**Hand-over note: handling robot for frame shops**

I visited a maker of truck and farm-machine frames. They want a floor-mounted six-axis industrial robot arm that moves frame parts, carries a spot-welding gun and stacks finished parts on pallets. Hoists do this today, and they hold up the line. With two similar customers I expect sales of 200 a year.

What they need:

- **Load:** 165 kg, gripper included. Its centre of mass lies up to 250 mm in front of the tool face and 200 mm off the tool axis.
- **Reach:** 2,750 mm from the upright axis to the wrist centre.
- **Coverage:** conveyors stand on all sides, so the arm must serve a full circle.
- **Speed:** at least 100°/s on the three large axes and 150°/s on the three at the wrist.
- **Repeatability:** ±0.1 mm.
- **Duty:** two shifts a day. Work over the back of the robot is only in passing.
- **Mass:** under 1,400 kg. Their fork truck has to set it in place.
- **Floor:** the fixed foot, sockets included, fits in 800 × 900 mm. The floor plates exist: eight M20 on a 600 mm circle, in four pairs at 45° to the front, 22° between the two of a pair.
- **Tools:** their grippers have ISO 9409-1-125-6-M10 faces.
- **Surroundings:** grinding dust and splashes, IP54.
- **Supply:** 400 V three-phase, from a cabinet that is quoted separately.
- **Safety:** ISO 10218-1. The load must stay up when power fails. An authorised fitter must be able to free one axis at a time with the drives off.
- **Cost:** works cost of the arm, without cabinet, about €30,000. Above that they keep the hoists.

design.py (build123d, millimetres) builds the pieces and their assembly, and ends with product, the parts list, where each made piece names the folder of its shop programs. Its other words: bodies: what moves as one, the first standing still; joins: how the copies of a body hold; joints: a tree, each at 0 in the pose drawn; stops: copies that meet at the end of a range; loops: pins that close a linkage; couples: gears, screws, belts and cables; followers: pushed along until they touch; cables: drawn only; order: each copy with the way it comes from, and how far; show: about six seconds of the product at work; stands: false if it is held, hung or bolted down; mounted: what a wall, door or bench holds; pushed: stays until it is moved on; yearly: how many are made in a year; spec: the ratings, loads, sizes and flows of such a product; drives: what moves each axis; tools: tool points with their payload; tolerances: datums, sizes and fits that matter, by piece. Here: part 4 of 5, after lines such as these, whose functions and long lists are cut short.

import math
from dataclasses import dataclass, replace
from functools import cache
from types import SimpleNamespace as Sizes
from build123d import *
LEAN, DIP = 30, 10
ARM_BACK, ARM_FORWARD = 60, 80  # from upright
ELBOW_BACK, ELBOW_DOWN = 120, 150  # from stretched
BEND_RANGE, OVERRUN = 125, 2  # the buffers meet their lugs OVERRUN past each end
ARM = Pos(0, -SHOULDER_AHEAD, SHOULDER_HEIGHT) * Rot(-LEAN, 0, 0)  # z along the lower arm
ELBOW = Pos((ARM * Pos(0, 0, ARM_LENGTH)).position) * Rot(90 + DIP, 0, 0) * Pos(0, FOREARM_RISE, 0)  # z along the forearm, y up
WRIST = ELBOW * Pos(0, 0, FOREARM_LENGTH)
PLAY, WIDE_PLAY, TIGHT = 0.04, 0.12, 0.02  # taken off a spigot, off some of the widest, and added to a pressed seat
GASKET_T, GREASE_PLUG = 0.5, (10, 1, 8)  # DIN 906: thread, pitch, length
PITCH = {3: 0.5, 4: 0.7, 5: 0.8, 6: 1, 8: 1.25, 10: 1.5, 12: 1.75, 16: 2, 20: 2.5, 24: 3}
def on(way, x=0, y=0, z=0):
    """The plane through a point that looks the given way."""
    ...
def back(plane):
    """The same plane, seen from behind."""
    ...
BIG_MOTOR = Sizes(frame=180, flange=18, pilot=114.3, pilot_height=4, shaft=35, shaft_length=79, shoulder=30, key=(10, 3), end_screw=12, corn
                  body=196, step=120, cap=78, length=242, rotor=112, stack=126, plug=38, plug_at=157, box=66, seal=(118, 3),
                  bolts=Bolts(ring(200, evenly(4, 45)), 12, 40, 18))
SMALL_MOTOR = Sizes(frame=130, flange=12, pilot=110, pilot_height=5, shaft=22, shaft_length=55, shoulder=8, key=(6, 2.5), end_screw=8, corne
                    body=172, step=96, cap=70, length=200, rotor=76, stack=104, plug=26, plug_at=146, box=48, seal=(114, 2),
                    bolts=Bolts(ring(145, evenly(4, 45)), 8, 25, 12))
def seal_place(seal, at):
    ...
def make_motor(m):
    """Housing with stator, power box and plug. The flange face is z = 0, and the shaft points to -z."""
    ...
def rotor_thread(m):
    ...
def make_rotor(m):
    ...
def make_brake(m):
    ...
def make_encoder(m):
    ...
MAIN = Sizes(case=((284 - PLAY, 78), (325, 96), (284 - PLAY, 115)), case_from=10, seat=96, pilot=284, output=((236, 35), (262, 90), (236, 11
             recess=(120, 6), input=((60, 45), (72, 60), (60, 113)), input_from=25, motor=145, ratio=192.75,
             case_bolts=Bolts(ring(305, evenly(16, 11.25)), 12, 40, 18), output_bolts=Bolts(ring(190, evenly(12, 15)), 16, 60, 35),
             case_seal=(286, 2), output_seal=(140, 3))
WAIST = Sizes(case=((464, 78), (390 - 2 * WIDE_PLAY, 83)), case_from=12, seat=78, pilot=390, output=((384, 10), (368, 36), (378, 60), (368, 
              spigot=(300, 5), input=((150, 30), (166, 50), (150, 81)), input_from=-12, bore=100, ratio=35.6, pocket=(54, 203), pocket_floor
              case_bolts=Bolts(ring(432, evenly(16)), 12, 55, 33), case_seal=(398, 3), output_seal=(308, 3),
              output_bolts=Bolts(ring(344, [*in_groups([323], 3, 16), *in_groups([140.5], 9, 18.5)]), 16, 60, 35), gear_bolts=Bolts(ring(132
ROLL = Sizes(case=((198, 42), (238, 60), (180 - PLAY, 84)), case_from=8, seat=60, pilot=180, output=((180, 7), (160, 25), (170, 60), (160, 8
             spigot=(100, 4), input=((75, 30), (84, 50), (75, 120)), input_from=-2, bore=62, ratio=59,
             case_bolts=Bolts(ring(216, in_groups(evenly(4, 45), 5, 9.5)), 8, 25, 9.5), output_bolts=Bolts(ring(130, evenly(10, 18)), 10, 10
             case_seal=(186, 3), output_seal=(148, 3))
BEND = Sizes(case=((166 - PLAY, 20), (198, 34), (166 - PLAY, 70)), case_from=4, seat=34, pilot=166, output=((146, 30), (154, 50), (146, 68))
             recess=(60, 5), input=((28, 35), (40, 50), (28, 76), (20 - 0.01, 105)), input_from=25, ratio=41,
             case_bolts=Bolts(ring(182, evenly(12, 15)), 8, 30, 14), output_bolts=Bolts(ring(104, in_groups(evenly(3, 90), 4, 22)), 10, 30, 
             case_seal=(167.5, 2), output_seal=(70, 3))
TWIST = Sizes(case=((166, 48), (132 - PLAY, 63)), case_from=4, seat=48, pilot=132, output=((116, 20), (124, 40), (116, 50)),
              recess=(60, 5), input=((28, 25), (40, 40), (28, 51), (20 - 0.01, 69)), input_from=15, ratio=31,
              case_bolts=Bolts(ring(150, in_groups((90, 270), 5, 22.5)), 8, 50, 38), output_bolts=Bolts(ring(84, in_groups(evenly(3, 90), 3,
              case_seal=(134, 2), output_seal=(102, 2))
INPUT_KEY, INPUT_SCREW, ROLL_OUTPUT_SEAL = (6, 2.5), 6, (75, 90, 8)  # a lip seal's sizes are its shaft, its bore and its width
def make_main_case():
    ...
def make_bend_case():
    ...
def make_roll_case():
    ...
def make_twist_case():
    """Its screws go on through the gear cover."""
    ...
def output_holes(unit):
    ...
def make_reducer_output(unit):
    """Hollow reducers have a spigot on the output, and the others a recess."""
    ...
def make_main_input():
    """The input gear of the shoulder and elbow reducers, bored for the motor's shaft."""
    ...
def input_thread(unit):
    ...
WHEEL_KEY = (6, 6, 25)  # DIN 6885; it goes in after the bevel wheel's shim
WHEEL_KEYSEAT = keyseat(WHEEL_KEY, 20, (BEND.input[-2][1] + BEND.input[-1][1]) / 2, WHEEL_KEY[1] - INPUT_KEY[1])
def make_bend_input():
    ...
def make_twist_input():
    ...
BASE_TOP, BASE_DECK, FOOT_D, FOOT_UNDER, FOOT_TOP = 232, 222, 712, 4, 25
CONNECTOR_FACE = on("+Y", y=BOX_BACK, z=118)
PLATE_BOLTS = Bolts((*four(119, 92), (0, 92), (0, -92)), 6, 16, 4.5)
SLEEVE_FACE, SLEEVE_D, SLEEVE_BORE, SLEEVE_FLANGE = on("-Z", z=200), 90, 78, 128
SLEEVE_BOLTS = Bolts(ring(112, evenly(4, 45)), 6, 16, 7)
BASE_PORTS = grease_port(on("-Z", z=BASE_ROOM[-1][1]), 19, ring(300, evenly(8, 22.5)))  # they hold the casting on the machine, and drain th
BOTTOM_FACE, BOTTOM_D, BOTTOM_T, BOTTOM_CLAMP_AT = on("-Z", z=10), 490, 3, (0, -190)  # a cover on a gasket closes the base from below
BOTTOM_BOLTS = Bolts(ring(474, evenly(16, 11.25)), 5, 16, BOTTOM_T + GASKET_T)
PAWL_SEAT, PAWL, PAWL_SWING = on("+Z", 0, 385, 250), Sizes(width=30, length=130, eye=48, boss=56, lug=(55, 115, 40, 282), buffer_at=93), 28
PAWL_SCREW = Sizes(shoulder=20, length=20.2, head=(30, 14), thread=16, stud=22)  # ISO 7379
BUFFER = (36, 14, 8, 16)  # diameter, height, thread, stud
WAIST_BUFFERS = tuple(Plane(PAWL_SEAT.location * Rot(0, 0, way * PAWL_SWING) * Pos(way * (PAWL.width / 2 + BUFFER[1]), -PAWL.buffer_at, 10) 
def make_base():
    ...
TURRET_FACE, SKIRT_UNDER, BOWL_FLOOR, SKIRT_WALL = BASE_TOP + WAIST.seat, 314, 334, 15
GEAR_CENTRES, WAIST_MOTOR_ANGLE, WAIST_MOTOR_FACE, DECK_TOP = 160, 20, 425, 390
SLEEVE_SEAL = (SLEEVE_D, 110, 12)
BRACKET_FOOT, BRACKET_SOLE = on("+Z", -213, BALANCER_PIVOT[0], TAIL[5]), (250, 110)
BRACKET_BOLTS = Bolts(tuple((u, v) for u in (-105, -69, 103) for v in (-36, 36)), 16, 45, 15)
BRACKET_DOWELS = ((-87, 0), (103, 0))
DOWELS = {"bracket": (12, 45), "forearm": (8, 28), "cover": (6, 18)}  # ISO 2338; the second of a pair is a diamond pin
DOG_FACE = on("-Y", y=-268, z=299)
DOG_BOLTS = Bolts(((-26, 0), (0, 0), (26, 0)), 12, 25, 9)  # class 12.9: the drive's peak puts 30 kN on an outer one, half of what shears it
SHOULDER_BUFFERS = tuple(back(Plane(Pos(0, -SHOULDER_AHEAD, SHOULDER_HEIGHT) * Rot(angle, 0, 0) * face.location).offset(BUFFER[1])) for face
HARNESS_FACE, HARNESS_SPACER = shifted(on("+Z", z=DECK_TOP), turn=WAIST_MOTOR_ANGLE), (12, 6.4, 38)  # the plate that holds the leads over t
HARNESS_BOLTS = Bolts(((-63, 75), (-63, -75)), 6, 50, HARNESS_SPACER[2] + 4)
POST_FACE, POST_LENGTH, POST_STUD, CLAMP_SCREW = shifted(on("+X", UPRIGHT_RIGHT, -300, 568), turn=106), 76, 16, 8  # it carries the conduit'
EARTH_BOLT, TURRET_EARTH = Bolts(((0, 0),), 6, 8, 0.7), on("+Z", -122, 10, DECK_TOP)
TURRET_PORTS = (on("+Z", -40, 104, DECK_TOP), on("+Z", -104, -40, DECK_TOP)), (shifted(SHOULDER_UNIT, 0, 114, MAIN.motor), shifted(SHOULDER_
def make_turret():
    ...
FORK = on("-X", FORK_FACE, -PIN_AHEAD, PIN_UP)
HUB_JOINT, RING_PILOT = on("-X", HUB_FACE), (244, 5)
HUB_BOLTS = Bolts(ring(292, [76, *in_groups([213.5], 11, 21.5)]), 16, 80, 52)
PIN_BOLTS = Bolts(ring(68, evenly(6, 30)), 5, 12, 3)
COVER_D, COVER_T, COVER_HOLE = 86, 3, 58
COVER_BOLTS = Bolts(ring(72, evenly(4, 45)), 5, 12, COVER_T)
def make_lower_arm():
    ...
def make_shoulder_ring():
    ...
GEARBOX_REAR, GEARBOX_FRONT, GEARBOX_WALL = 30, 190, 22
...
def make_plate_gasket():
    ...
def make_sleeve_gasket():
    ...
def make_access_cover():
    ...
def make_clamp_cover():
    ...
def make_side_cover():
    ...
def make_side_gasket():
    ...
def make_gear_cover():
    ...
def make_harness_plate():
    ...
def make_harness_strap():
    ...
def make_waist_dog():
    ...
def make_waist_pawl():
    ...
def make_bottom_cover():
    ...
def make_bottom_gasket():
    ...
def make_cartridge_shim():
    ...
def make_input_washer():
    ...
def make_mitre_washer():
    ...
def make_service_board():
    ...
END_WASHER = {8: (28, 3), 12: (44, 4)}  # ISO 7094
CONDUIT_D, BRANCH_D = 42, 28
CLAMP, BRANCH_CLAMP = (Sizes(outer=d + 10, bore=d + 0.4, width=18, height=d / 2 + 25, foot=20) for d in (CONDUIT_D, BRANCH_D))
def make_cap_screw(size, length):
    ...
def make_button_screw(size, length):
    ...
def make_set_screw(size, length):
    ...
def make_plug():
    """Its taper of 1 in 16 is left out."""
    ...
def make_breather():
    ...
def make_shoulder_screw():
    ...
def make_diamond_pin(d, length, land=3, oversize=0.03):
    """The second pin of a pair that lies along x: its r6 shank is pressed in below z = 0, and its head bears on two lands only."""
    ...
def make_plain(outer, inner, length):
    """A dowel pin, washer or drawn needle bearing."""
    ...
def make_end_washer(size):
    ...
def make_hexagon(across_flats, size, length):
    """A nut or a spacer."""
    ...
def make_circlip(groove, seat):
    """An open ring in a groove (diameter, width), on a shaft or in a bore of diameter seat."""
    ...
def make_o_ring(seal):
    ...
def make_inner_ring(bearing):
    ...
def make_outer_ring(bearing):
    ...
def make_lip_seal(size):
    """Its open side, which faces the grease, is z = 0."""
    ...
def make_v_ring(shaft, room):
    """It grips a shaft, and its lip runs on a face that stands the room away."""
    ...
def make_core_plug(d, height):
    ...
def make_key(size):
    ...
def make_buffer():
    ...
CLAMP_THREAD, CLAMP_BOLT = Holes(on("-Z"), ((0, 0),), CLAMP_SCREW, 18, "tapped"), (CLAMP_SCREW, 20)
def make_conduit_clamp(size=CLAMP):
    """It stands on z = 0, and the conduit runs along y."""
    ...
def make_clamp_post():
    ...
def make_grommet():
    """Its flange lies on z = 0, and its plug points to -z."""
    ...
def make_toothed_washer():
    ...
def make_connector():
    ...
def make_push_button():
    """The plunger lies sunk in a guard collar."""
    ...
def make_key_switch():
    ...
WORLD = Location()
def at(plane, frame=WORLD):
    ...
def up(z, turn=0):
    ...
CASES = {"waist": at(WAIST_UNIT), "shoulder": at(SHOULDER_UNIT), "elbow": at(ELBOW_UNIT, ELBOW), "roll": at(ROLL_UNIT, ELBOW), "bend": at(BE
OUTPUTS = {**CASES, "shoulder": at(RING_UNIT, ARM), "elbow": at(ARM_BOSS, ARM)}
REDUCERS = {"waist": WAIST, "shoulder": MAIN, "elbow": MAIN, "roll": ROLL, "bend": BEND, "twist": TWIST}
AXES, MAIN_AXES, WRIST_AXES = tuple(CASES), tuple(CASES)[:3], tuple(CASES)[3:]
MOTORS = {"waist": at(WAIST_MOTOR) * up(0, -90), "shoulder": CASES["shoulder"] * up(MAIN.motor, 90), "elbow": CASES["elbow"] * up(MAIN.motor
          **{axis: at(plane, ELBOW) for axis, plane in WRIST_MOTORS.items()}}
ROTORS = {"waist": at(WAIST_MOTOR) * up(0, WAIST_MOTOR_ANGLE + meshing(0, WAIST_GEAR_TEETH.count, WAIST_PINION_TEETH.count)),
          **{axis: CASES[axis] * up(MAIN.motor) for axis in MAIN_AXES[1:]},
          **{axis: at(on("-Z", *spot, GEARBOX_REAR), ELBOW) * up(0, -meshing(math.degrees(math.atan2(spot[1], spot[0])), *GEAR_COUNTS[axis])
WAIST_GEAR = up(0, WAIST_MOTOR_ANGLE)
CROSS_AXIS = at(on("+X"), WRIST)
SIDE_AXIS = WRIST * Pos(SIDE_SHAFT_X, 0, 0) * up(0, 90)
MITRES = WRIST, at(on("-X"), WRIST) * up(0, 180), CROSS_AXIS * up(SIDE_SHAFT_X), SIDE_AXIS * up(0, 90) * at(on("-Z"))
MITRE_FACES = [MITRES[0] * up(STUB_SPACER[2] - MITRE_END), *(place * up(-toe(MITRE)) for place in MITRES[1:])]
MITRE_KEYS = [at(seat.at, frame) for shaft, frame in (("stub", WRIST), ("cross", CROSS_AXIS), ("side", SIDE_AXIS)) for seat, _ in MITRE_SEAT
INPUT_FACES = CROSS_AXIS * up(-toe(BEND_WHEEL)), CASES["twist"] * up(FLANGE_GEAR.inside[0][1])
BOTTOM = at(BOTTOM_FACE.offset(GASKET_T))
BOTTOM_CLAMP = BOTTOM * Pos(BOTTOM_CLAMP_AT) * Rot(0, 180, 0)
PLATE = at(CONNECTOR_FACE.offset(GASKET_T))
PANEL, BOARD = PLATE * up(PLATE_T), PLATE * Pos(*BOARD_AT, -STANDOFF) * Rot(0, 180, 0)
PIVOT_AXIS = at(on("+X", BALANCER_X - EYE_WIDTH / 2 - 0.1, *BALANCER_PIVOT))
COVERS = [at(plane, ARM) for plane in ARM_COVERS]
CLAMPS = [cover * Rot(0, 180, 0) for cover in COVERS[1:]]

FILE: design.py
CLAMP_SCREWS = [*(cover * up(COVER_T) for cover in COVERS[1:]), at(back(BRANCH_FOOT).offset(STRAP_T), ELBOW), BOTTOM * Pos(*BOTTOM_CLAMP_AT, BOTTOM_T)]
POST_CLAMP = at(POST_FACE.offset(POST_LENGTH))
GROMMET = up(DECK_TOP + HARNESS_BOLTS.grip)
EARTH_POINTS = PLATE * Pos(EARTH_AT) * Rot(180, 0, 0), at(TURRET_EARTH), at(ELBOW_EARTH, ELBOW)
SIDE_COVER = at(SIDE_JOINT.offset(GASKET_T), WRIST)
SHAFT_ENDS = {  # the face that each end washer bears on, the screw's size and its length
    "waist": (at(on("-Z", z=WAIST_PINION.start), ROTORS["waist"]), BIG_MOTOR.end_screw, 35),
    **{axis: (at(on("-Z", z=wrist_pinion(axis).start), ROTORS[axis]), SMALL_MOTOR.end_screw, 60 if axis == "roll" else 20) for axis in WRIST_AXES}}
BEARINGS = {  # name: size, where it stands, the body of its inner and of its outer ring
    "6906": [(TWIST_BEARING, ELBOW * up(TWIST_BEARING_AT), "twist shaft", "elbow")],
    "6806": [(HUB_BEARINGS["twist"][0], ELBOW * up(HUB_BEARINGS["twist"][1]), "twist shaft", "bend shaft")],
    "6910": [(BEND_BEARING, ELBOW * up(BEND_BEARING_AT), "bend shaft", "elbow")],
    "6810": [(HUB_BEARINGS["bend"][0], ELBOW * up(HUB_BEARINGS["bend"][1]), "bend shaft", "roll shaft")],
    "6912": [(SUPPORT_BEARING, CROSS_AXIS * up(SUPPORT_AT), "wrist", "tilt")],
    "30202": [(CROSS_BEARING, CROSS_AXIS * up(z), "cross shaft", "wrist") for z in CROSS_BEARINGS_AT],
    "6914": [(ROLL_BEARING, ELBOW * up(z), "roll shaft", "elbow") for z in (ROLL_BEARING_AT, ROLL_BEARINGS_END - ROLL_BEARING[2])],
    "6908": [(PINION_BEARING, WRIST * up(z), "bend shaft", "wrist") for z in PINION_BEARINGS_AT],
    "6002": [(SHAFT_BEARING, WRIST * up(STUB_BEARING_AT), "twist shaft", "bend shaft"), (SIDE_BEARING, SIDE_AXIS * up(SIDE_BEARING_AT), "side shaft", "tilt")],
    "6902": [(LOBE_BEARING, SIDE_AXIS * up(CROSS_FRONT), "side shaft", "tilt")]}
PIVOT_BEARINGS, EYE_BEARINGS = ([at(on("+X", x), eye) for x in (seal[2] - EYE_WIDTH / 2, EYE_WIDTH / 2 - seal[2] - size[2])] for eye, size, seal in ((BALANCER, PIVOT_BEARING, PIVOT_SEAL), (PIN_END, EYE_BEARING, EYE_SEAL)))
LIP_SEALS = {  # name: size, where its copies stand, the piece that they are pressed into and its body
    "Sleeve seal": (SLEEVE_SEAL, [up(DECK_TOP)], "Turret", "turret"),
    "Pivot seal": (PIVOT_SEAL, [at(face.offset(-PIVOT_SEAL[2]), BALANCER) for face in EYE_FACES], "Rear eye", "balancer"),
    "Eye seal": (EYE_SEAL, [at(face.offset(-EYE_SEAL[2]), PIN_END) for face in EYE_FACES], "Rod eye", "balancer rod"),
    "Rod wiper": (ROD_WIPER, [at(on("-Z", z=GLAND_END), BALANCER)], "Balancer gland", "balancer"),
    "Twist hub seal": (HUB_SEALS["twist"][0], [ELBOW * up(HUB_SEALS["twist"][1])], "Bend gear", "bend shaft"),
    "Bend hub seal": (HUB_SEALS["bend"][0], [ELBOW * up(HUB_SEALS["bend"][1])], "Roll gear", "roll shaft"),
    "Roll hub seal": (ROLL_GEAR_SEAL, [ELBOW * up(ROLL_GEAR_SEAL_AT)], "Forearm", "elbow"),
    "Roll input rear seal": (ROLL_INPUT_SEAL, [at(on("-Z", z=SEAL_WALL[1]), ELBOW)], "Forearm", "elbow"),
    "Roll input front seal": (ROLL_OUTPUT_SEAL, [at(on("-Z", z=ROLL_OUTPUT_SEAL[2]), CASES["roll"])], "Roll reducer output", "wrist"),
    "Cartridge seal": (CARTRIDGE_SEAL[0], [at(on("-Z", z=CARTRIDGE_SEAL[1]), WRIST)], "Bearing cartridge", "wrist"),
    "Twist shaft seal": (STUB_SEAL[0], [at(on("-Z", z=STUB_SEAL[1]), WRIST)], "Bend pinion shaft", "bend shaft")}
V_RING_ROOM = 11
BUFFERS = [*map(at, SHOULDER_BUFFERS), *(at(plane, ELBOW) for plane in ELBOW_STOPS), *map(at, WAIST_BUFFERS)]
PORTS = {  # by the body that carries their plugs
    "base": [at(BASE_PORTS.at) * Pos(spot) for spot in BASE_PORTS.spots], "turret": [at(plane) for planes in TURRET_PORTS for plane in planes],
    "elbow": [at(plane, ELBOW) for planes in (*ELBOW_PORTS, FOREARM_PORTS) for plane in planes], "wrist": [at(port.at, WRIST) for port in BODY_PORTS], "tilt": [at(port.at, WRIST) for port in TILT_PORTS],
    "balancer": [at(EYE_PORTS[0].at, BALANCER)], "balancer rod": [at(EYE_PORTS[1].at, PIN_END)]}
PLUGS = [(body, place) for body, places in PORTS.items() for place in places]
STANDOFFS = [PLATE * Pos(BOARD_AT[0] + u, BOARD_AT[1] + v, -STANDOFF) for u, v in BOARD_SPOTS]

SCREWS = {  # name: the pattern, its joint faces and the body that it belongs to
    "Sleeve screw": (SLEEVE_BOLTS, [at(SLEEVE_FACE)], "base"),
    "Bottom screw": (BOTTOM_BOLTS, [at(BOTTOM_FACE)], "base"),
    "Plate screw": (PLATE_BOLTS, [at(CONNECTOR_FACE)], "base"),
    "Connector screw": (CONNECTOR_BOLTS, [PANEL * Pos(spot) for spot in CONNECTORS], "base"),
    "Waist case screw": (WAIST.case_bolts, [at(on("+Z", z=BASE_TOP))], "base"),
    "Centre gear screw": (WAIST.gear_bolts, [WAIST_GEAR * up(WAIST_INPUT_TOP)], "waist gear"),
    "Turret screw": (WAIST.output_bolts, [up(TURRET_FACE)], "turret"),
    "Waist motor screw": (BIG_MOTOR.bolts, [MOTORS["waist"]], "turret"),
    "Harness screw": (HARNESS_BOLTS, [at(HARNESS_FACE)], "turret"),
    "Dog screw": (DOG_BOLTS, [at(DOG_FACE)], "turret"),
    "Bracket screw": (BRACKET_BOLTS, [at(BRACKET_FOOT)], "turret"),
    "Pivot screw": (PIVOT_BOLTS, [at(BRACKET_FACES[1])], "turret"),
    "Shoulder case screw": (MAIN.case_bolts, [at(on("-Z", z=MAIN.seat), CASES["shoulder"])], "turret"),
    "Shoulder motor screw": (BIG_MOTOR.bolts, [MOTORS["shoulder"]], "turret"),
    "Shoulder ring screw": (MAIN.output_bolts, [at(on("-Z"), OUTPUTS["shoulder"])], "arm"),
    "Arm hub screw": (HUB_BOLTS, [at(HUB_JOINT, ARM)], "arm"),
    "Fork pin screw with thread lock": (PIN_BOLTS, [at(FORK, ARM)], "arm"),
    "Elbow output screw": (MAIN.output_bolts, [at(on("-Z"), OUTPUTS["elbow"])], "arm"),
    "Balancer cap screw": (CAP_BOLTS, [at(CAP_JOINT, BALANCER)], "balancer"),
    "Elbow case screw": (MAIN.case_bolts, [at(on("-Z", z=MAIN.seat), CASES["elbow"])], "elbow"),
    "Elbow motor screw": (BIG_MOTOR.bolts, [MOTORS["elbow"]], "elbow"),
    "Wrist motor screw": (SMALL_MOTOR.bolts, [MOTORS[axis] for axis in WRIST_AXES], "elbow"),
    "Strap screw": (STRAP_BOLTS, [at(CABLE_PAD, ELBOW)], "elbow"),
    "Cup screw": (CUP_BOLTS, [at(CUP_SEAT, ELBOW)], "elbow"),
    "Forearm screw": (FOREARM_BOLTS, [at(FOREARM_JOINT, ELBOW)], "elbow"),
    "Roll case screw": (ROLL.case_bolts, [ELBOW * up(FOREARM_END)], "elbow"),
    "Wrist body screw": (ROLL.output_bolts, [OUTPUTS["roll"]], "wrist"),
    "Cartridge screw with thread lock": (CARTRIDGE_BOLTS, [at(CARTRIDGE_SEAT, WRIST)], "wrist"),
    "Trunnion screw with thread lock": (TRUNNION_BOLTS, [at(KNUCKLE_FACE, WRIST)], "wrist"),
    "Bend case screw": (BEND.case_bolts, [at(CHEEK_FACE, WRIST)], "wrist"),
    "Bend output screw": (BEND.output_bolts, [at(on("-Z"), OUTPUTS["bend"])], "tilt"),
    "Swing plate screw": (SWING_BOLTS, [at(SWING_JOINT, WRIST)], "tilt"),
    "Swing bush screw": (BUSH_BOLTS, [at(SWING_JOINT, WRIST)], "tilt"),
    "Gear cover screw": (LOBE_BOLTS, [at(TILT_FRONT, WRIST)], "tilt"),
    "Side cover screw": (SIDE_BOLTS, [at(SIDE_JOINT, WRIST)], "tilt"),
    "Twist case screw": (TWIST.case_bolts, [at(TILT_FRONT, WRIST)], "tilt"),
    "Flange screw": (TWIST.output_bolts, [at(FLANGE_JOINT, WRIST)], "flange")}


def dowel(name, joint, spot):
    d, length = DOWELS[name]
    return joint * Pos(*spot, -length / 2) * make_plain(d, 0, length)


def screws(name):
    bolts, joints, _ = SCREWS[name]
    return [place * make_cap_screw(bolts.size, bolts.length) for joint in joints for place in bolts.places(Plane.XY, joint)]


def end_washers(*names):
    return [SHAFT_ENDS[name][0] * make_end_washer(SHAFT_ENDS[name][1]) for name in names]


def end_screws(*names):
    return [face * up(END_WASHER[size][1]) * make_cap_screw(size, length) for face, size, length in map(SHAFT_ENDS.get, names)]


def rings(name, make):
    return [place * make(size) for size, place, _, _ in BEARINGS[name]]


def lip_seals(name):
    size, places, _, _ = LIP_SEALS[name]
    return [place * make_lip_seal(size) for place in places]


def case_seals(*axes):
    return [CASES[axis] * seal_place(REDUCERS[axis].case_seal, Plane.XY.offset(REDUCERS[axis].seat)) * make_o_ring(REDUCERS[axis].case_seal) for axis in axes]


def output_seals(*axes):
    return [OUTPUTS[axis] * seal_place(REDUCERS[axis].output_seal, on("-Z")) * make_o_ring(REDUCERS[axis].output_seal) for axis in axes]


def spline_places(axis):
    return [at(on(way, z=z), ELBOW) for way, z in zip(("+Z", "-Z"), shaft_shoulders(axis))]


def on_motors(axes, piece, place=WORLD):
    return [MOTORS[axis] * place * piece for axis in axes]


if __name__ == "__main__":
    assembly = Compound(children=[
        WORLD * make_base(),  # Base-1
        at(SLEEVE_FACE) * make_sleeve_gasket(),  # Sleeve gasket-1
        WORLD * make_cable_sleeve(),  # Cable sleeve-1
        *screws("Sleeve screw"),  # Sleeve screw
        at(BOTTOM_FACE) * make_bottom_gasket(),  # Bottom gasket-1
        BOTTOM * make_bottom_cover(),  # Bottom cover-1
        *screws("Bottom screw"),  # Bottom screw
        at(PAWL_SEAT) * make_waist_pawl(),  # Waist pawl-1
        at(PAWL_SEAT) * make_shoulder_screw(),  # Pawl screw with thread lock-1
        at(CONNECTOR_FACE) * make_plate_gasket(),  # Plate gasket-1
        PLATE * make_connector_plate(),  # Connector plate-1
        *screws("Plate screw"),  # Plate screw
        PANEL * Pos(CONNECTORS[0]) * make_connector(),  # Power connector-1
        PANEL * Pos(CONNECTORS[1]) * make_connector(),  # Signal connector-1
        *screws("Connector screw"),  # Connector screw
        *[PANEL * Pos(spot) * make_push_button() for spot in BUTTONS],  # Brake release button
        *[PLATE * Pos(*spot, -6) * make_hexagon(18, BUTTON_THREAD[0], 6) for spot in BUTTONS],  # Button nut
        PANEL * Pos(KEY_AT) * make_key_switch(),  # Brake key switch-1
        PLATE * Pos(*KEY_AT, -8) * make_hexagon(24, KEY_THREAD[0], 8),  # Key switch nut-1
        PANEL * Pos(EARTH_AT) * make_cap_screw(6, 16),  # Earth screw-1
        EARTH_POINTS[0] * up(EARTH_BOLT.grip) * make_hexagon(10, 6, 5.2),  # Earth nut-1
        *[place * make_toothed_washer() for place in EARTH_POINTS],  # Earth toothed washer
        *[place * up(EARTH_BOLT.grip) * make_cap_screw(EARTH_BOLT.size, EARTH_BOLT.length) for place in EARTH_POINTS[1:]],  # Link earth screw
        *[place * make_hexagon(7, 4, STANDOFF) for place in STANDOFFS],  # Board spacer
        *[place * up(STANDOFF + PLATE_T) * make_cap_screw(4, 10) for place in STANDOFFS],  # Spacer screw
        BOARD * make_service_board(),  # Service board-1
        *[BOARD * Pos(*spot, BOARD_T) * make_cap_screw(4, 10) for spot in BOARD_SPOTS],  # Board screw

        CASES["waist"] * make_waist_case(),  # Waist reducer case-1
        OUTPUTS["waist"] * make_reducer_output(WAIST),  # Waist reducer output-1
        WAIST_GEAR * CASES["waist"] * make_waist_input(),  # Waist reducer input-1
        *case_seals("waist"),  # Waist case seal
        *output_seals("waist"),  # Waist output seal
        *screws("Waist case screw"),  # Waist case screw
        WAIST_GEAR * make_centre_gear(),  # Centre gear-1
        *screws("Centre gear screw"),  # Centre gear screw
        WORLD * make_turret(),  # Turret-1
        *screws("Turret screw"),  # Turret screw
        *lip_seals("Sleeve seal"),  # Sleeve seal
        up(DECK_TOP + HARNESS_SPACER[2] - V_RING_ROOM) * make_v_ring(SLEEVE_D, V_RING_ROOM),  # Sleeve V-ring-1
        ROTORS["waist"] * make_waist_pinion(),  # Waist pinion-1
        *end_washers("waist"),  # Waist pinion washer
        *end_screws("waist"),  # Waist pinion screw with thread lock
        at(DOG_FACE) * make_waist_dog(),  # Waist dog-1
        *screws("Dog screw"),  # Dog screw
        *[at(HARNESS_FACE) * Pos(spot) * make_plain(*HARNESS_SPACER) for spot in HARNESS_BOLTS.spots],  # Harness spacer
        at(HARNESS_FACE.offset(HARNESS_SPACER[2])) * make_harness_plate(),  # Harness plate-1
        *screws("Harness screw"),  # Harness screw
        GROMMET * make_grommet(),  # Harness grommet-1
        at(POST_FACE) * make_clamp_post(),  # Clamp post-1

        *on_motors(MAIN_AXES, make_motor(BIG_MOTOR)),  # Main motor
        *[ROTORS[axis] * make_rotor(BIG_MOTOR) for axis in MAIN_AXES],  # Main rotor
        *on_motors(MAIN_AXES, make_brake(BIG_MOTOR)),  # Main brake
        *on_motors(MAIN_AXES, make_encoder(BIG_MOTOR)),  # Main encoder
        *on_motors(MAIN_AXES, make_o_ring(BIG_MOTOR.seal), seal_place(BIG_MOTOR.seal, on("-Z"))),  # Main motor seal
        *screws("Waist motor screw"),  # Waist motor screw
        *screws("Shoulder motor screw"),  # Shoulder motor screw
        *screws("Elbow motor screw"),  # Elbow motor screw
        *[CASES[axis] * make_main_case() for axis in MAIN_AXES[1:]],  # Main reducer case
        *[OUTPUTS[axis] * make_reducer_output(MAIN) for axis in MAIN_AXES[1:]],  # Main reducer output
        *[CASES[axis] * make_main_input() for axis in MAIN_AXES[1:]],  # Main reducer input
        *case_seals("shoulder", "elbow"),  # Main case seal
        *output_seals("shoulder", "elbow"),  # Main output seal
        *screws("Shoulder case screw"),  # Shoulder case screw
        *screws("Elbow case screw"),  # Elbow case screw
        *[place * make_buffer() for place in BUFFERS],  # Stop buffer
        *[place * make_plug() for _, place in PLUGS],  # Grease plug

        ARM * make_shoulder_ring(),  # Shoulder ring-1
        *screws("Shoulder ring screw"),  # Shoulder ring screw
        ARM * make_lower_arm(),  # Lower arm-1
        *screws("Arm hub screw"),  # Arm hub screw
        *screws("Elbow output screw"),  # Elbow output screw
        COVERS[0] * make_access_cover(),  # Access cover-1
        *[place * make_clamp_cover() for place in COVERS[1:]],  # Clamp cover
        *[place * make_button_screw(COVER_BOLTS.size, COVER_BOLTS.length) for cover in COVERS for place in COVER_BOLTS.places(Plane.XY, cover)],  # Arm cover screw
        *[place * make_conduit_clamp() for place in (*CLAMPS, POST_CLAMP, BOTTOM_CLAMP)],  # Conduit clamp
        *[place * make_button_screw(*CLAMP_BOLT) for place in CLAMP_SCREWS],  # Clamp screw

        WORLD * make_balancer_bracket(),  # Balancer bracket-1
        dowel("bracket", at(BRACKET_FOOT), BRACKET_DOWELS[0]),  # Bracket dowel-1
        at(BRACKET_FOOT) * Pos(BRACKET_DOWELS[1]) * make_diamond_pin(*DOWELS["bracket"]),  # Bracket diamond pin-1
        *screws("Bracket screw"),  # Bracket screw
        PIVOT_AXIS * make_pivot_pin(),  # Pivot pin-1
        at(BRACKET_FACES[1]) * make_pivot_cap(),  # Pivot cap-1
        *screws("Pivot screw"),  # Pivot screw
        at(back(FORK), ARM) * make_fork_pin(),  # Fork pin-1
        *screws("Fork pin screw with thread lock"),  # Fork pin screw with thread lock
        *[place * make_plain(PIVOT_BEARING[1], PIVOT_BEARING[0] + 0.02, PIVOT_BEARING[2]) for place in PIVOT_BEARINGS],  # Pivot needle bearing
        *[place * make_plain(EYE_BEARING[1], EYE_BEARING[0] + 0.02, EYE_BEARING[2]) for place in EYE_BEARINGS],  # Eye needle bearing
        *lip_seals("Pivot seal"),  # Pivot seal
        *lip_seals("Eye seal"),  # Eye seal
        *lip_seals("Rod wiper"),  # Rod wiper
        BALANCER * make_rear_eye(),  # Rear eye-1
        *screws("Balancer cap screw"),  # Balancer cap screw
        BALANCER * make_spring_sleeve(),  # Balancer sleeve-1
        BALANCER * make_barrel(),  # Balancer barrel-1
        BALANCER * make_gland(),  # Balancer gland-1
        BALANCER * make_guide_bush(),  # Guide bush-1
        at(CHARGE_PORT, BALANCER) * make_plug(),  # Charge port plug-1
        at(BREATHER_PORT, BALANCER) * make_breather(),  # Balancer breather-1
        BALANCER * up(SPRING_SEAT) * make_gas_cylinder(),  # Gas spring cylinder-1
        at(KEEPER_AT, BALANCER) * make_set_screw(*KEEPER),  # Gas spring set screw with thread lock-1
        at(on("-Z", z=PISTON.start - 14), PIN_END) * make_set_screw(*GAS_STUD),  # Gas spring stud-1
        PIN_END * up(PISTON.start) * make_gas_rod(),  # Gas spring rod-1
        PIN_END * make_piston(),  # Piston-1
        PIN_END * make_balancer_rod(),  # Balancer rod-1
        PIN_END * make_rod_eye(),  # Rod eye-1

        ELBOW * make_elbow_housing(),  # Elbow housing-1
        *on_motors(WRIST_AXES, make_motor(SMALL_MOTOR)),  # Wrist motor
        *[ROTORS[axis] * make_rotor(SMALL_MOTOR) for axis in WRIST_AXES],  # Wrist rotor
        *on_motors(WRIST_AXES, make_brake(SMALL_MOTOR)),  # Wrist brake
        *on_motors(WRIST_AXES, make_encoder(SMALL_MOTOR)),  # Wrist encoder
        *on_motors(WRIST_AXES, make_o_ring(SMALL_MOTOR.seal), seal_place(SMALL_MOTOR.seal, on("-Z"))),  # Wrist motor seal
        *screws("Wrist motor screw"),  # Wrist motor screw
        ROTORS["roll"] * make_wrist_pinion("roll"),  # Roll pinion-1
        ROTORS["bend"] * make_wrist_pinion("bend"),  # Bend pinion-1
        ROTORS["twist"] * make_wrist_pinion("twist"),  # Twist pinion-1
        *end_washers(*WRIST_AXES),  # Pinion washer
        *end_screws("roll"),  # Long pinion screw with thread lock
        *end_screws("bend", "twist"),  # Pinion screw with thread lock
        ELBOW * make_wrist_gear("roll"),  # Roll gear-1
        ELBOW * make_wrist_gear("bend"),  # Bend gear-1

        ELBOW * make_wrist_gear("twist"),  # Twist gear-1
        *rings("6914", make_inner_ring),  # Bearing 6914 inner
        *rings("6914", make_outer_ring),  # Bearing 6914 outer
        *rings("6910", make_inner_ring),  # Bearing 6910 inner
        *rings("6910", make_outer_ring),  # Bearing 6910 outer
        *rings("6906", make_inner_ring),  # Bearing 6906 inner
        *rings("6906", make_outer_ring),  # Bearing 6906 outer
        *rings("6810", make_inner_ring),  # Bearing 6810 inner
        *rings("6810", make_outer_ring),  # Bearing 6810 outer
        *rings("6806", make_inner_ring),  # Bearing 6806 inner
        *rings("6806", make_outer_ring),  # Bearing 6806 outer
        ELBOW * up(CUP_CLIP_AT) * make_plain(*HUB_SPACER),  # Bend hub spacer-1
        *lip_seals("Twist hub seal"),  # Twist hub seal
        *lip_seals("Bend hub seal"),  # Bend hub seal
        *lip_seals("Roll hub seal"),  # Roll hub seal
        ELBOW * up(wrist_gear("twist").start) * make_core_plug(GEAR_BORES["twist"], TWIST_PLUG),  # Twist gear plug-1
        ELBOW * up(CLIP_AT["roll"]) * make_circlip(SHAFT_CLIPS["roll"], ROLL_BEARING[0]),  # Roll gear circlip-1
        ELBOW * up(CLIP_AT["bend"]) * make_circlip(SHAFT_CLIPS["bend"], BEND_BEARING[0]),  # Bend gear circlip-1
        at(on("-Z", z=TWIST_BEARING_AT), ELBOW) * make_circlip(SHAFT_CLIPS["twist"], TWIST_BEARING[0]),  # Twist gear circlip-1
        at(on("-Z", z=ROLL_BEARING_AT), ELBOW) * make_circlip(ROLL_CLIP, ROLL_BEARING[1]),  # Forearm circlip-1
        ELBOW * up(CUP_CLIP_AT) * make_circlip(BEND_CLIP, BEND_BEARING[1]),  # Cup circlip-1
        ELBOW * up(TWIST_BEARING_AT - END_CAP) * make_core_plug(TWIST_BEARING[1], END_CAP),  # End cap-1
        at(CABLE_PAD, ELBOW) * make_harness_strap(),  # Harness strap-1
        *screws("Strap screw"),  # Strap screw
        at(BRANCH_FOOT, ELBOW) * make_conduit_clamp(BRANCH_CLAMP),  # Branch clamp-1
        ELBOW * make_bearing_cup(),  # Bearing cup-1
        *screws("Cup screw"),  # Cup screw
        ELBOW * seal_place(FOREARM_SEAL, FOREARM_JOINT) * make_o_ring(FOREARM_SEAL),  # Forearm seal-1
        ELBOW * make_forearm(),  # Forearm-1
        *screws("Forearm screw"),  # Forearm screw
        ELBOW * Pos(*FOREARM_DOWEL[0], GEARBOX_FRONT - 11) * make_plain(DOWELS["forearm"][0], 0, DOWELS["forearm"][1]),  # Forearm dowel-1
        ELBOW * make_drive_tube("roll"),  # Roll drive tube-1
        *[place * make_spline_end("roll") for place in spline_places("roll")],  # Roll spline end
        ELBOW * make_drive_tube("bend"),  # Bend drive tube-1
        *[place * make_spline_end("bend") for place in spline_places("bend")],  # Bend spline end
        ELBOW * make_drive_tube("twist"),  # Twist drive tube-1
        *[place * make_spline_end("twist") for place in spline_places("twist")],  # Twist spline end

        CASES["roll"] * make_roll_case(),  # Roll reducer case-1
        OUTPUTS["roll"] * make_reducer_output(ROLL),  # Roll reducer output-1
        CASES["roll"] * make_roll_input(),  # Roll reducer input-1
        *case_seals("roll"),  # Roll case seal
        *output_seals("roll"),  # Roll output seal
        *lip_seals("Roll input rear seal"),  # Roll input rear seal
        *lip_seals("Roll input front seal"),  # Roll input front seal
        *screws("Roll case screw"),  # Roll case screw
        WRIST * make_wrist_body(),  # Wrist body-1
        *screws("Wrist body screw"),  # Wrist body screw
        WRIST * make_cartridge(),  # Bearing cartridge-1
        at(CARTRIDGE_SEAT, WRIST) * make_cartridge_shim(),  # Cartridge shim-1
        *lip_seals("Cartridge seal"),  # Cartridge seal
        *lip_seals("Twist shaft seal"),  # Twist shaft seal
        *screws("Cartridge screw with thread lock"),  # Cartridge screw with thread lock
        *rings("6908", make_inner_ring),  # Bearing 6908 inner
        *rings("6908", make_outer_ring),  # Bearing 6908 outer
        WRIST * make_bend_pinion_shaft(),  # Bend pinion shaft-1
        at(BEND_KEYSEAT.at, WRIST) * make_key(BEVEL_KEY),  # Bevel key-1
        WRIST * make_bevel("pinion"),  # Bevel pinion-1
        at(SET_SCREW_THREAD.at, WRIST) * make_set_screw(*SET_SCREW),  # Bevel set screw with thread lock-1
        CROSS_AXIS * make_bevel("wheel"),  # Bevel wheel-1
        CROSS_AXIS * up(-BEND_WHEEL.mount - WHEEL_SHIM[2]) * make_plain(*WHEEL_SHIM),  # Wheel shim-1
        *[face * make_input_washer() for face in INPUT_FACES],  # Input washer
        *[face * up(WASHER_T) * make_cap_screw(INPUT_SCREW, 20) for face in INPUT_FACES],  # Input screw with thread lock
        WRIST * make_twist_pinion_shaft(),  # Twist pinion shaft-1
        WRIST * up(NOSE_END - NEEDLE[2]) * make_plain(NEEDLE[1], NEEDLE[0] + 0.05, NEEDLE[2]),  # Nose needle bearing-1
        WRIST * up(-MITRE_BACK - THRUST[2]) * make_plain(THRUST[1], THRUST[0] + 0.1, THRUST[2]),  # Thrust bearing-1
        *[place * make_bevel("mitre") for place in MITRES],  # Mitre gear
        *[place * up(-MITRE_BACK) * make_plain(*MITRE_SHIM) for place in MITRES],  # Mitre shim
        *[place * make_key(MITRE_KEY) for place in MITRE_KEYS],  # Mitre key
        WRIST * up(-MITRE_END) * make_plain(*STUB_SPACER),  # Twist shaft spacer-1
        *[face * make_mitre_washer() for face in MITRE_FACES],  # Mitre washer
        *[face * up(WASHER_T) * make_cap_screw(*MITRE_SCREW) for face in MITRE_FACES],  # Mitre screw with thread lock
        *rings("6002", make_inner_ring),  # Bearing 6002 inner
        *rings("6002", make_outer_ring),  # Bearing 6002 outer
        *rings("30202", make_inner_ring),  # Bearing 30202 inner
        *rings("30202", make_outer_ring),  # Bearing 30202 outer
        CROSS_AXIS * up(CROSS_BEARINGS_AT[0] + CROSS_BEARING[2]) * make_plain(*CROSS_SPACER),  # Cross shaft spacer-1
        *rings("6912", make_inner_ring),  # Bearing 6912 inner
        *rings("6912", make_outer_ring),  # Bearing 6912 outer
        CROSS_AXIS * make_trunnion(),  # Trunnion-1
        CROSS_AXIS * up(TRUNNION_GROOVE[1] + TRUNNION_GROOVE[2] / 2) * make_o_ring(TRUNNION_SEAL),  # Trunnion seal-1
        at(KNUCKLE_FACE, WRIST) * make_v_ring(TRUNNION_FLANGE, HUB_LEFT - NECK[1]),  # Trunnion V-ring-1
        *screws("Trunnion screw with thread lock"),  # Trunnion screw with thread lock
        CROSS_AXIS * make_cross_shaft(),  # Cross shaft-1

        CASES["bend"] * make_bend_case(),  # Bend reducer case-1
        OUTPUTS["bend"] * make_reducer_output(BEND),  # Bend reducer output-1
        CASES["bend"] * make_bend_input(),  # Bend reducer input-1
        at(WHEEL_KEYSEAT.at, CASES["bend"]) * make_key(WHEEL_KEY),  # Wheel key-1
        *case_seals("bend"),  # Bend case seal
        *output_seals("bend"),  # Bend output seal
        *screws("Bend case screw"),  # Bend case screw
        WRIST * make_swing_plate(),  # Swing plate-1
        *screws("Bend output screw"),  # Bend output screw
        *[at(SWING_JOINT, WRIST) * Pos(*spot, -SWING_BUSH[2] / 2) * make_plain(SWING_BUSH[0] + TIGHT / 2, *SWING_BUSH[1:]) for spot in BUSH_BOLTS.spots],  # Swing bush
        *screws("Swing bush screw"),  # Swing bush screw
        *screws("Swing plate screw"),  # Swing plate screw
        WRIST * make_tilting_housing(),  # Tilting housing-1
        SIDE_AXIS * make_side_shaft(),  # Side gear shaft-1
        *rings("6902", make_inner_ring),  # Bearing 6902 inner
        *rings("6902", make_outer_ring),  # Bearing 6902 outer
        at(SIDE_JOINT, WRIST) * make_side_gasket(),  # Side gasket-1
        SIDE_COVER * make_side_cover(),  # Side cover-1
        *screws("Side cover screw"),  # Side cover screw
        at(TILT_FRONT, WRIST) * make_gear_cover(),  # Gear cover-1
        *screws("Gear cover screw"),  # Gear cover screw
        WRIST * Pos(*LOBE_DOWEL[0], CROSS_FRONT - 8) * make_plain(DOWELS["cover"][0], 0, DOWELS["cover"][1]),  # Cover dowel-1

        CASES["twist"] * make_twist_case(),  # Twist reducer case-1
        OUTPUTS["twist"] * make_reducer_output(TWIST),  # Twist reducer output-1
        CASES["twist"] * make_twist_input(),  # Twist reducer input-1
        *case_seals("twist"),  # Twist case seal
        *output_seals("twist"),  # Twist output seal
        *screws("Twist case screw"),  # Twist case screw
        CASES["twist"] * make_flange_gear(),  # Twist input gear-1
        WRIST * make_tool_flange(),  # Tool flange-1
        *screws("Flange screw"),  # Flange screw
    ])


# ================================================================ the product
YELLOW, BLACK = "#eaa413 paint", "#2b2b2d paint"
IRON, GEAR_STEEL, ALLOY, STEEL, TUBE_STEEL, PLATE_STEEL = "ductile iron", "case-hardening steel 16MnCr5", "alloy steel 42CrMo4", "steel C45", "structural steel S355", "mild steel S235"
LINKS = {"waist": ("base", "turret"), "shoulder": ("turret", "arm"), "elbow": ("arm", "elbow"), "roll": ("elbow", "wrist"), "bend": ("wrist", "tilt"), "twist": ("tilt", "flange")}
RANGES = {"waist": [-180, 180], "shoulder": [LEAN - ARM_BACK, LEAN + ARM_FORWARD], "elbow": [-ELBOW_BACK - 90 - DIP - LEAN, ELBOW_DOWN - 90 - DIP - LEAN],
          "roll": [-360, 360], "bend": [-BEND_RANGE, BEND_RANGE], "twist": [-360, 360]}
RATINGS = {"waist": (3920, 9800, 125), "shoulder": (4900, 12250, 115), "elbow": (4900, 12250, 121), "roll": (980, 2400, 180), "bend": (955, 2200, 173), "twist": (500, 1200, 260)}
MOTOR_BODY = {"waist": "turret", "shoulder": "turret", **dict.fromkeys(AXES[2:], "elbow")}
PAYLOAD = 165


def point(frame, x=0, y=0, z=0):
    return [round(c, 3) for c in (frame * Pos(x, y, z)).position]


def heading(frame, x=0, y=0, z=1):
    return [round(c, 6) for c in ((frame * Pos(x, y, z)).position - frame.position).normalized()]


def one(*names):
    return [name if name[-1].isdigit() else f"{name}-1" for name in names]


def copies(name, last, first=1):
    return [f"{name}-{k}" for k in range(first, last + 1)]


def screw_copies(name):
    bolts, joints, _ = SCREWS[name]
    return copies(name, len(joints) * len(bolts.spots))


def of_motor(axis, *parts):
    size, number = ("Main", MAIN_AXES.index(axis)) if axis in MAIN_AXES else ("Wrist", WRIST_AXES.index(axis))
    return [f"{size} {part}-{number + 1}" for part in parts]


def of_reducer(axis, *parts):
    size, number = ("Main", MAIN_AXES.index(axis)) if REDUCERS[axis] is MAIN else (axis.capitalize(), 1)
    return [f"{size} {part if 'seal' in part else 'reducer ' + part}-{number}" for part in parts]


def plug_copies(body):
    return [f"Grease plug-{k}" for k, (carrier, _) in enumerate(PLUGS, 1) if carrier == body]


def seal_copies(name):
    return copies(name, len(LIP_SEALS[name][1]))


def mitre_set(number):
    return [f"Mitre {part}-{number}" for part in ("shim", "key", "gear", "washer", "screw with thread lock")]


def bearing(name, number=1):
    return [f"Bearing {name} inner-{number}", f"Bearing {name} outer-{number}"]


def thread(d, pitch, start, end, male=False):
    return {"male": male, "d": d, "pitch": pitch, "from": start, "to": end}


def threads(holes):
    return [thread(holes.d, holes.pitch, point(at(holes.at), *spot), point(at(holes.at), *spot, -holes.depth)) for spot in holes.spots]


def coaxial(size, start, end, male=False):
    return thread(*size[:2], [0, 0, start], [0, 0, end], male)


def made(name, material, finish, *screw_threads):
    return {name: {"folder": name.lower().replace(" ", "_"), "material": material, "finish": finish, **({"threads": list(screw_threads)} if screw_threads else {})}}


def bought(name, sold_as, finish=None, grams=None, material="steel", **more):
    return {name: {"bought": sold_as, **({"finish": finish, "material": material} if finish else {}), **({"grams": grams} if grams else {}), **more}}


def motor_pieces(size, m, sold_as, grams):
    return (bought(f"{size} motor", sold_as, BLACK, grams[0]) | bought(f"{size} rotor", sold_as, "steel", grams[1], threads=threads(rotor_thread(m)))
            | bought(f"{size} brake", sold_as, "steel", grams[2]) | bought(f"{size} encoder", sold_as, "black plastic", grams[3], "PBT-GF30") | o_ring(f"{size} motor seal", m.seal))


def o_ring(name, seal):
    return bought(name, f"ORING {seal[0]}x{seal[1]}")


def reducer_pieces(size, unit, sold_as, grams, finish=YELLOW, input_holes=None):
    tapped = lambda holes: {"threads": threads(holes)} if holes and "tapped" in holes.kind else {}
    return (bought(f"{size} reducer case", sold_as, finish, grams[0]) | bought(f"{size} reducer output", sold_as, finish, grams[1], **tapped(output_holes(unit)))
            | bought(f"{size} reducer input", sold_as, "steel", grams[2], **tapped(input_holes)) | o_ring(f"{size} case seal", unit.case_seal) | o_ring(f"{size} output seal", unit.output_seal))


def bearing_pieces(name, sold_as):
    return bought(f"Bearing {name} inner", sold_as, "steel") | bought(f"Bearing {name} outer", sold_as, "steel")


def merged(*entries):
    return {name: words for entry in entries for name, words in entry.items()}


PAINTED_OVER = ("Forearm screw", "Roll case screw", "Bend output screw", "Swing plate screw", "Swing bush screw", "Twist case screw", "Gear cover screw", "Side cover screw", "Dog screw", "Fork pin screw with thread lock",
                "Pivot screw", "Waist case screw", "Bend case screw", "Arm hub screw", "Balancer cap screw", "Shoulder case screw", "Elbow case screw", "Turret screw")
GAS_SPRING_SOLD_AS = "nitrogen counterbalance gas spring, 110 x 335, rod 50, stroke 140, charged to 165 bar: 32.4 kN, with overpressure and overstroke relief"
PLUG_THREAD = [coaxial(GREASE_PLUG, 0, -GREASE_PLUG[2], True)]
BEARING_KINDS = {"30202": "tapered roller bearing 30202", "6912": "ball bearing 6912-2RS"}
PIECES = merged(
    made("Base", IRON, BLACK), made("Turret", IRON, YELLOW), made("Shoulder ring", IRON, YELLOW), made("Lower arm", IRON, YELLOW), made("Elbow housing", IRON, YELLOW),
    made("Forearm", IRON, YELLOW), made("Wrist body", IRON, YELLOW), made("Tilting housing", IRON, YELLOW), made("Swing plate", IRON, YELLOW),
    made("Balancer bracket", IRON, BLACK), made("Rear eye", IRON, YELLOW), made("Rod eye", IRON, YELLOW, coaxial(ROD_THREAD, -ROD_EYE_LENGTH, ROD_THREAD[2] + 5 - ROD_EYE_LENGTH)),
    made("Balancer sleeve", TUBE_STEEL, BLACK), made("Balancer barrel", TUBE_STEEL, BLACK, coaxial(GLAND_THREAD, BARREL_END, GLAND.start)),
    made("Balancer gland", STEEL, YELLOW, coaxial(GLAND_THREAD, GLAND.start, BARREL_END, True)), made("Guide bush", "phosphor bronze", "bronze"),
    made("Piston", "cast iron", "cast iron", coaxial(ROD_THREAD, ROD_SHOULDER, PISTON.start)),
    made("Balancer rod", ALLOY, "chrome", coaxial(ROD_THREAD, ROD.start, ROD_SHOULDER, True), coaxial(ROD_THREAD, ROD.end, -ROD_EYE_LENGTH, True), *threads(ROD_SOCKET)),
    made("Fork pin", GEAR_STEEL, YELLOW), made("Pivot pin", GEAR_STEEL, YELLOW), made("Pivot cap", STEEL, YELLOW), made("Cable sleeve", STEEL, "blackened steel"),
    *(made(name, GEAR_STEEL, "steel") for name in ("Centre gear", "Waist pinion", "Side gear shaft", "Twist input gear", "Bend pinion shaft", "Twist pinion shaft", "Cross shaft")),
    *(made(f"{axis.capitalize()} {piece}", material, "steel") for axis in WRIST_AXES for piece, material in (("pinion", GEAR_STEEL), ("gear", GEAR_STEEL), ("drive tube", TUBE_STEEL), ("spline end", ALLOY))),
    made("Bearing cup", STEEL, "steel"), made("Bearing cartridge", STEEL, "steel"), made("Trunnion", ALLOY, "steel"), made("Tool flange", ALLOY, "blackened steel"),
    *(made(name, PLATE_STEEL, BLACK) for name in ("Connector plate", "Harness plate", "Harness strap")), *(made(name, PLATE_STEEL, YELLOW) for name in ("Access cover", "Clamp cover", "Side cover", "Gear cover")),
    made("Bottom cover", PLATE_STEEL, BLACK), made("Waist dog", TUBE_STEEL, YELLOW), made("Waist pawl", TUBE_STEEL, BLACK), *(made(name, TUBE_STEEL, "steel") for name in ("Cartridge shim", "Input washer", "Mitre washer")),
    *(made(name, "rubber NBR", "black rubber") for name in ("Plate gasket", "Side gasket", "Sleeve gasket", "Bottom gasket")), made("Service board", "FR4", "green plastic"),
    motor_pieces("Main", BIG_MOTOR, "AC servo motor 5.5 kW 400 V 35 N m 4000 rpm, 180 flange, with thermal protector, 24 V brake 72 N m and absolute encoder", (21500, 11000, 3400, 500)),
    motor_pieces("Wrist", SMALL_MOTOR, "AC servo motor 2.3 kW 400 V 11 N m 4000 rpm, 130 flange, with thermal protector, 24 V brake 16 N m and absolute encoder", (8800, 4000, 1100, 350)),
    reducer_pieces("Waist", WAIST, "hollow cycloidal reducer, size 400C, 35.6:1", (29000, 56000, 7000), input_holes=WAIST_INPUT_THREADS),
    reducer_pieces("Main", MAIN, "cycloidal reducer, size 500N, 192.75:1", (15500, 38000, 1800)),
    reducer_pieces("Roll", ROLL, "hollow cycloidal reducer, size 100C, 59:1", (6200, 10200, 1600)),
    reducer_pieces("Bend", BEND, "cycloidal reducer, size 100N, 41:1", (3700, 8600, 400), input_holes=input_thread(BEND)),
    reducer_pieces("Twist", TWIST, "cycloidal reducer, size 50N, 31:1", (3600, 3800, 300), input_holes=input_thread(TWIST)),
    *(bought(name, f"straight bevel gear, module {BEVEL_MODULE}, {bevel_count(bevel)} teeth, case-hardened and ground, bored and keyed", "steel", **more)
      for name, bevel, more in (("Bevel pinion", BEND_PINION, {"threads": threads(SET_SCREW_THREAD)}), ("Bevel wheel", BEND_WHEEL, {}), ("Mitre gear", MITRE, {}))),
    bought("Bevel set screw with thread lock", "ISO4026 M{}x{}".format(*SET_SCREW)), bought("Mitre screw with thread lock", "ISO4762 M{}x{}".format(*MITRE_SCREW)), bought("Input screw with thread lock", f"ISO4762 M{INPUT_SCREW}x20"),
    *(bought(name, f"shim ring DIN 988 {size[1]:.0f} x {size[0]} x {size[2]}", "steel") for name, size in (("Mitre shim", MITRE_SHIM), ("Wheel shim", WHEEL_SHIM))),
    *(bought(name, "spacer ring {} x {} x {}, ground".format(*size), "steel") for name, size in (("Bend hub spacer", HUB_SPACER), ("Cross shaft spacer", CROSS_SPACER), ("Twist shaft spacer", STUB_SPACER))),
    *(bought(name, "parallel key DIN 6885 A {} x {} x {}".format(*size), "steel") for name, size in (("Bevel key", BEVEL_KEY), ("Wheel key", WHEEL_KEY), ("Mitre key", MITRE_KEY))),
    *(bearing_pieces(name, "{}, {} x {} x {}".format(BEARING_KINDS.get(name, f"ball bearing {name}"), *places[0][0])) for name, places in BEARINGS.items()),
    *(bought(name, "lip seal {} x {} x {}, FKM".format(*size), "black rubber", material="rubber FKM") for name, (size, *_) in LIP_SEALS.items()),
    bought("Gas spring cylinder", GAS_SPRING_SOLD_AS, "blackened steel", 5600), bought("Gas spring rod", GAS_SPRING_SOLD_AS, "chrome", 2400, threads=threads(GAS_ROD_SOCKET)),
    bought("Gas spring set screw with thread lock", "ISO4026 M{}x{}".format(*KEEPER)), bought("Gas spring stud", "ISO4026 M{}x{}".format(*GAS_STUD)),
    *(bought(name, "taper plug DIN 906 M{} x {}".format(*GREASE_PLUG), "zinc steel", threads=PLUG_THREAD) for name in ("Grease plug", "Charge port plug")),
    bought("Balancer breather", "sintered breather plug M{} x {}".format(*GREASE_PLUG), "brass", material="brass C360", threads=PLUG_THREAD),
    bought("Pivot needle bearing", "needle roller bearing NK 55/25", "steel"), bought("Eye needle bearing", "needle roller bearing NK 40/30", "steel"), bought("Nose needle bearing", "needle roller bearing HK 1512", "steel"),
    bought("Thrust bearing", "needle thrust bearing AXK 1528 with washers AS and LS", "steel"),
    *(bought(name, f"circlip {size}", "blackened steel", material="spring steel", flexible=True) for name, size in (
        ("Roll gear circlip", "DIN 471 70"), ("Bend gear circlip", "DIN 471 50"), ("Twist gear circlip", "DIN 471 30"), ("Forearm circlip", "DIN 472 100"), ("Cup circlip", "DIN 472 72"))),
    o_ring("Forearm seal", FOREARM_SEAL), o_ring("Trunnion seal", TRUNNION_SEAL), *(bought(f"{name} V-ring", f"V-ring seal V-{size}A, FKM", "black rubber", material="rubber FKM") for name, size in (("Trunnion", 95), ("Sleeve", 90))),
    bought("End cap", "core plug DIN 443, 47 x 10", "zinc steel"), bought("Twist gear plug", "core plug DIN 443, 22 x 6", "zinc steel"),
    bought("Stop buffer", "polyurethane buffer 36 x 14 with M8 stud", YELLOW, 30, "TPU", threads=[coaxial((BUFFER[2], PITCH[BUFFER[2]]), 0, -BUFFER[3], True)]),
    *(bought(name, f"hinged conduit clamp {d} with M{CLAMP_SCREW} foot", "black plastic", material="PA6", threads=threads(CLAMP_THREAD)) for name, d in (("Conduit clamp", CONDUIT_D), ("Branch clamp", BRANCH_D))),
    bought("Power connector", "heavy-duty connector Han 24B, keyed, six modules of 3 x 40 A 830 V and 4 x 10 A", "grey paint", 560, "aluminium A380"),
    bought("Signal connector", "heavy-duty connector Han 24B, keyed, 108 poles, 250 V 10 A", "grey paint", 520, "aluminium A380"),
    bought("Brake release button", "push button 12 mm with guard collar, momentary, IP65, 24 V 2 A", "black plastic", 6, "PA6", threads=[coaxial(BUTTON_THREAD, 0, -BUTTON_LENGTH, True)]), bought("Button nut", "ISO4035 M12x1"),
    bought("Brake key switch", "key switch 16 mm, spring return, IP65, 24 V 10 A", "chrome", 40, "brass C360", threads=[coaxial(KEY_THREAD, 0, -KEY_LENGTH, True)]), bought("Key switch nut", "ISO4035 M16x1"),
    bought("Pawl screw with thread lock", "shoulder screw ISO 7379 20 x 20, M16", "blackened steel", threads=[coaxial((PAWL_SCREW.thread, PITCH[PAWL_SCREW.thread]), 0, -PAWL_SCREW.stud, True)]),
    bought("Board spacer", f"hexagon spacer M4 x {STANDOFF}, tapped through", "brass", material="brass C360", threads=[coaxial((4, PITCH[4]), 0, STANDOFF)]),
    *(bought(f"{name.capitalize()} dowel", "ISO2338 {}x{}".format(*size)) for name, size in DOWELS.items()), bought("Swing bush", "hollow dowel {} x {} x {}, hardened and ground m6".format(*SWING_BUSH), "steel"),
    bought("Bracket diamond pin", "diamond locating pin {} x {}, hardened and ground, shank r6".format(*DOWELS["bracket"]), "steel"),
    *(bought(name, f"washer ISO 7094 M{SHAFT_ENDS[end][1]}", "steel") for name, end in (("Waist pinion washer", "waist"), ("Pinion washer", "bend"))),
    *(bought(name, "ISO4762 M{}x{}".format(*SHAFT_ENDS[end][1:])) for name, end in (("Waist pinion screw with thread lock", "waist"), ("Long pinion screw with thread lock", "roll"), ("Pinion screw with thread lock", "bend"))),
    *(bought(name, f"ISO4762 M{bolts.size}x{bolts.length}", YELLOW if name in PAINTED_OVER else "blackened steel") for name, (bolts, _, _) in SCREWS.items()),
    bought("Arm cover screw", f"ISO7380 M{COVER_BOLTS.size}x{COVER_BOLTS.length}", YELLOW), bought("Clamp screw", "ISO7380 M{}x{}".format(*CLAMP_BOLT), YELLOW),
    bought("Spacer screw", "ISO4762 M4x10"), bought("Board screw", "ISO4762 M4x10"), bought("Earth screw", "ISO4762 M6x16"), bought("Earth nut", "ISO4032 M6"),
    bought("Link earth screw", f"ISO4762 M{EARTH_BOLT.size}x{EARTH_BOLT.length}"), bought("Earth toothed washer", "toothed lock washer DIN 6798 A M6", "zinc steel"),
    bought("Harness grommet", "split cable grommet 70, thirteen holes", "black rubber", material="TPE"), bought("Harness spacer", "spacer sleeve {} x {} x {}".format(*HARNESS_SPACER), "zinc steel"),
    bought("Clamp post", f"hexagon spacer M{CLAMP_SCREW} x {POST_LENGTH}, male at both ends", "blackened steel", threads=[coaxial((CLAMP_SCREW, PITCH[CLAMP_SCREW]), *ends, True) for ends in ((0, -POST_STUD), (POST_LENGTH, POST_LENGTH + POST_STUD))]))

BODIES = {
    "base": one("Base", "Sleeve gasket", "Sleeve V-ring", "Bottom cover", "Bottom gasket", "Conduit clamp-4", "Clamp screw-4", "Pawl screw with thread lock") + copies("Stop buffer", 6, 5),
    "pawl": one("Waist pawl"),
    "turret": one("Turret", "Waist dog", "Balancer bracket", "Pivot pin", "Pivot cap", "Harness plate", "Harness grommet", "Clamp post", "Conduit clamp-3", "Earth toothed washer-2", "Link earth screw-1")
    + one("Bracket dowel", "Bracket diamond pin") + copies("Harness spacer", 2) + copies("Stop buffer", 2),
    "arm": one("Shoulder ring", "Lower arm", "Fork pin", "Access cover") + copies("Clamp cover", 2) + copies("Arm cover screw", 12) + copies("Conduit clamp", 2) + copies("Clamp screw", 2),
    "elbow": one("Elbow housing", "Bearing cup", "Cup circlip", "End cap", "Forearm", "Forearm seal", "Forearm circlip", "Forearm dowel", "Harness strap", "Branch clamp", "Clamp screw-3", "Earth toothed washer-3", "Link earth screw-2")
    + copies("Stop buffer", 4, 3),
    "wrist": one("Wrist body", "Bearing cartridge", "Cartridge shim", "Trunnion", "Trunnion seal", "Trunnion V-ring"),
    "tilt": one("Tilting housing", "Swing plate", "Gear cover", "Cover dowel", "Side cover", "Side gasket") + copies("Swing bush", 2),
    "flange": one("Tool flange"),
    "balancer": one("Rear eye", "Balancer sleeve", "Balancer barrel", "Balancer gland", "Guide bush", "Gas spring cylinder", "Gas spring set screw with thread lock", "Charge port plug", "Balancer breather") + copies("Pivot needle bearing", 2),
    "balancer rod": one("Balancer rod", "Piston", "Rod eye", "Gas spring rod", "Gas spring stud") + copies("Eye needle bearing", 2),
    "waist gear": one("Centre gear", "Waist reducer input"),
    "waist rotor": one("Waist pinion", "Waist pinion washer", "Waist pinion screw with thread lock"),
    "shoulder rotor": one("Main reducer input-1"), "elbow rotor": one("Main reducer input-2"),
    "roll rotor": one("Roll pinion", "Pinion washer-1", "Long pinion screw with thread lock"),
    "bend rotor": one("Bend pinion", "Pinion washer-2", "Pinion screw with thread lock-1"),
    "twist rotor": one("Twist pinion", "Pinion washer-3", "Pinion screw with thread lock-2"),
    "roll shaft": one("Roll gear", "Roll gear circlip", "Roll drive tube", "Roll reducer input"),
    "bend shaft": one("Bend gear", "Bend gear circlip", "Bend hub spacer", "Bend drive tube", "Bend pinion shaft", "Bevel key", "Bevel pinion", "Bevel set screw with thread lock", "Nose needle bearing"),
    "twist shaft": one("Twist gear", "Twist gear circlip", "Twist gear plug", "Twist drive tube", "Twist pinion shaft", "Thrust bearing", "Twist shaft spacer") + mitre_set(1),
    "bend input": one("Bend reducer input", "Bevel wheel", "Wheel shim", "Wheel key", "Input washer-1", "Input screw with thread lock-1"),
    "cross shaft": one("Cross shaft", "Cross shaft spacer") + mitre_set(2) + mitre_set(3),

    "side shaft": one("Side gear shaft") + mitre_set(4),
    "twist input": one("Twist reducer input", "Twist input gear", "Input washer-2", "Input screw with thread lock-2")}
for body in PORTS:
    BODIES[body] += plug_copies(body)
for name, (*_, body) in LIP_SEALS.items():
    BODIES[body] += seal_copies(name)
for axis, (near, far) in LINKS.items():
    case, output = (far, near) if axis == "elbow" else (near, far)
    BODIES[case] += of_reducer(axis, "case", "case seal")
    BODIES[output] += of_reducer(axis, "output", "output seal")
    BODIES[MOTOR_BODY[axis]] += of_motor(axis, "motor", "brake", "encoder", "motor seal")
    BODIES[f"{axis} rotor"] += of_motor(axis, "rotor")
WELDED = [one("Balancer barrel", "Balancer sleeve")]
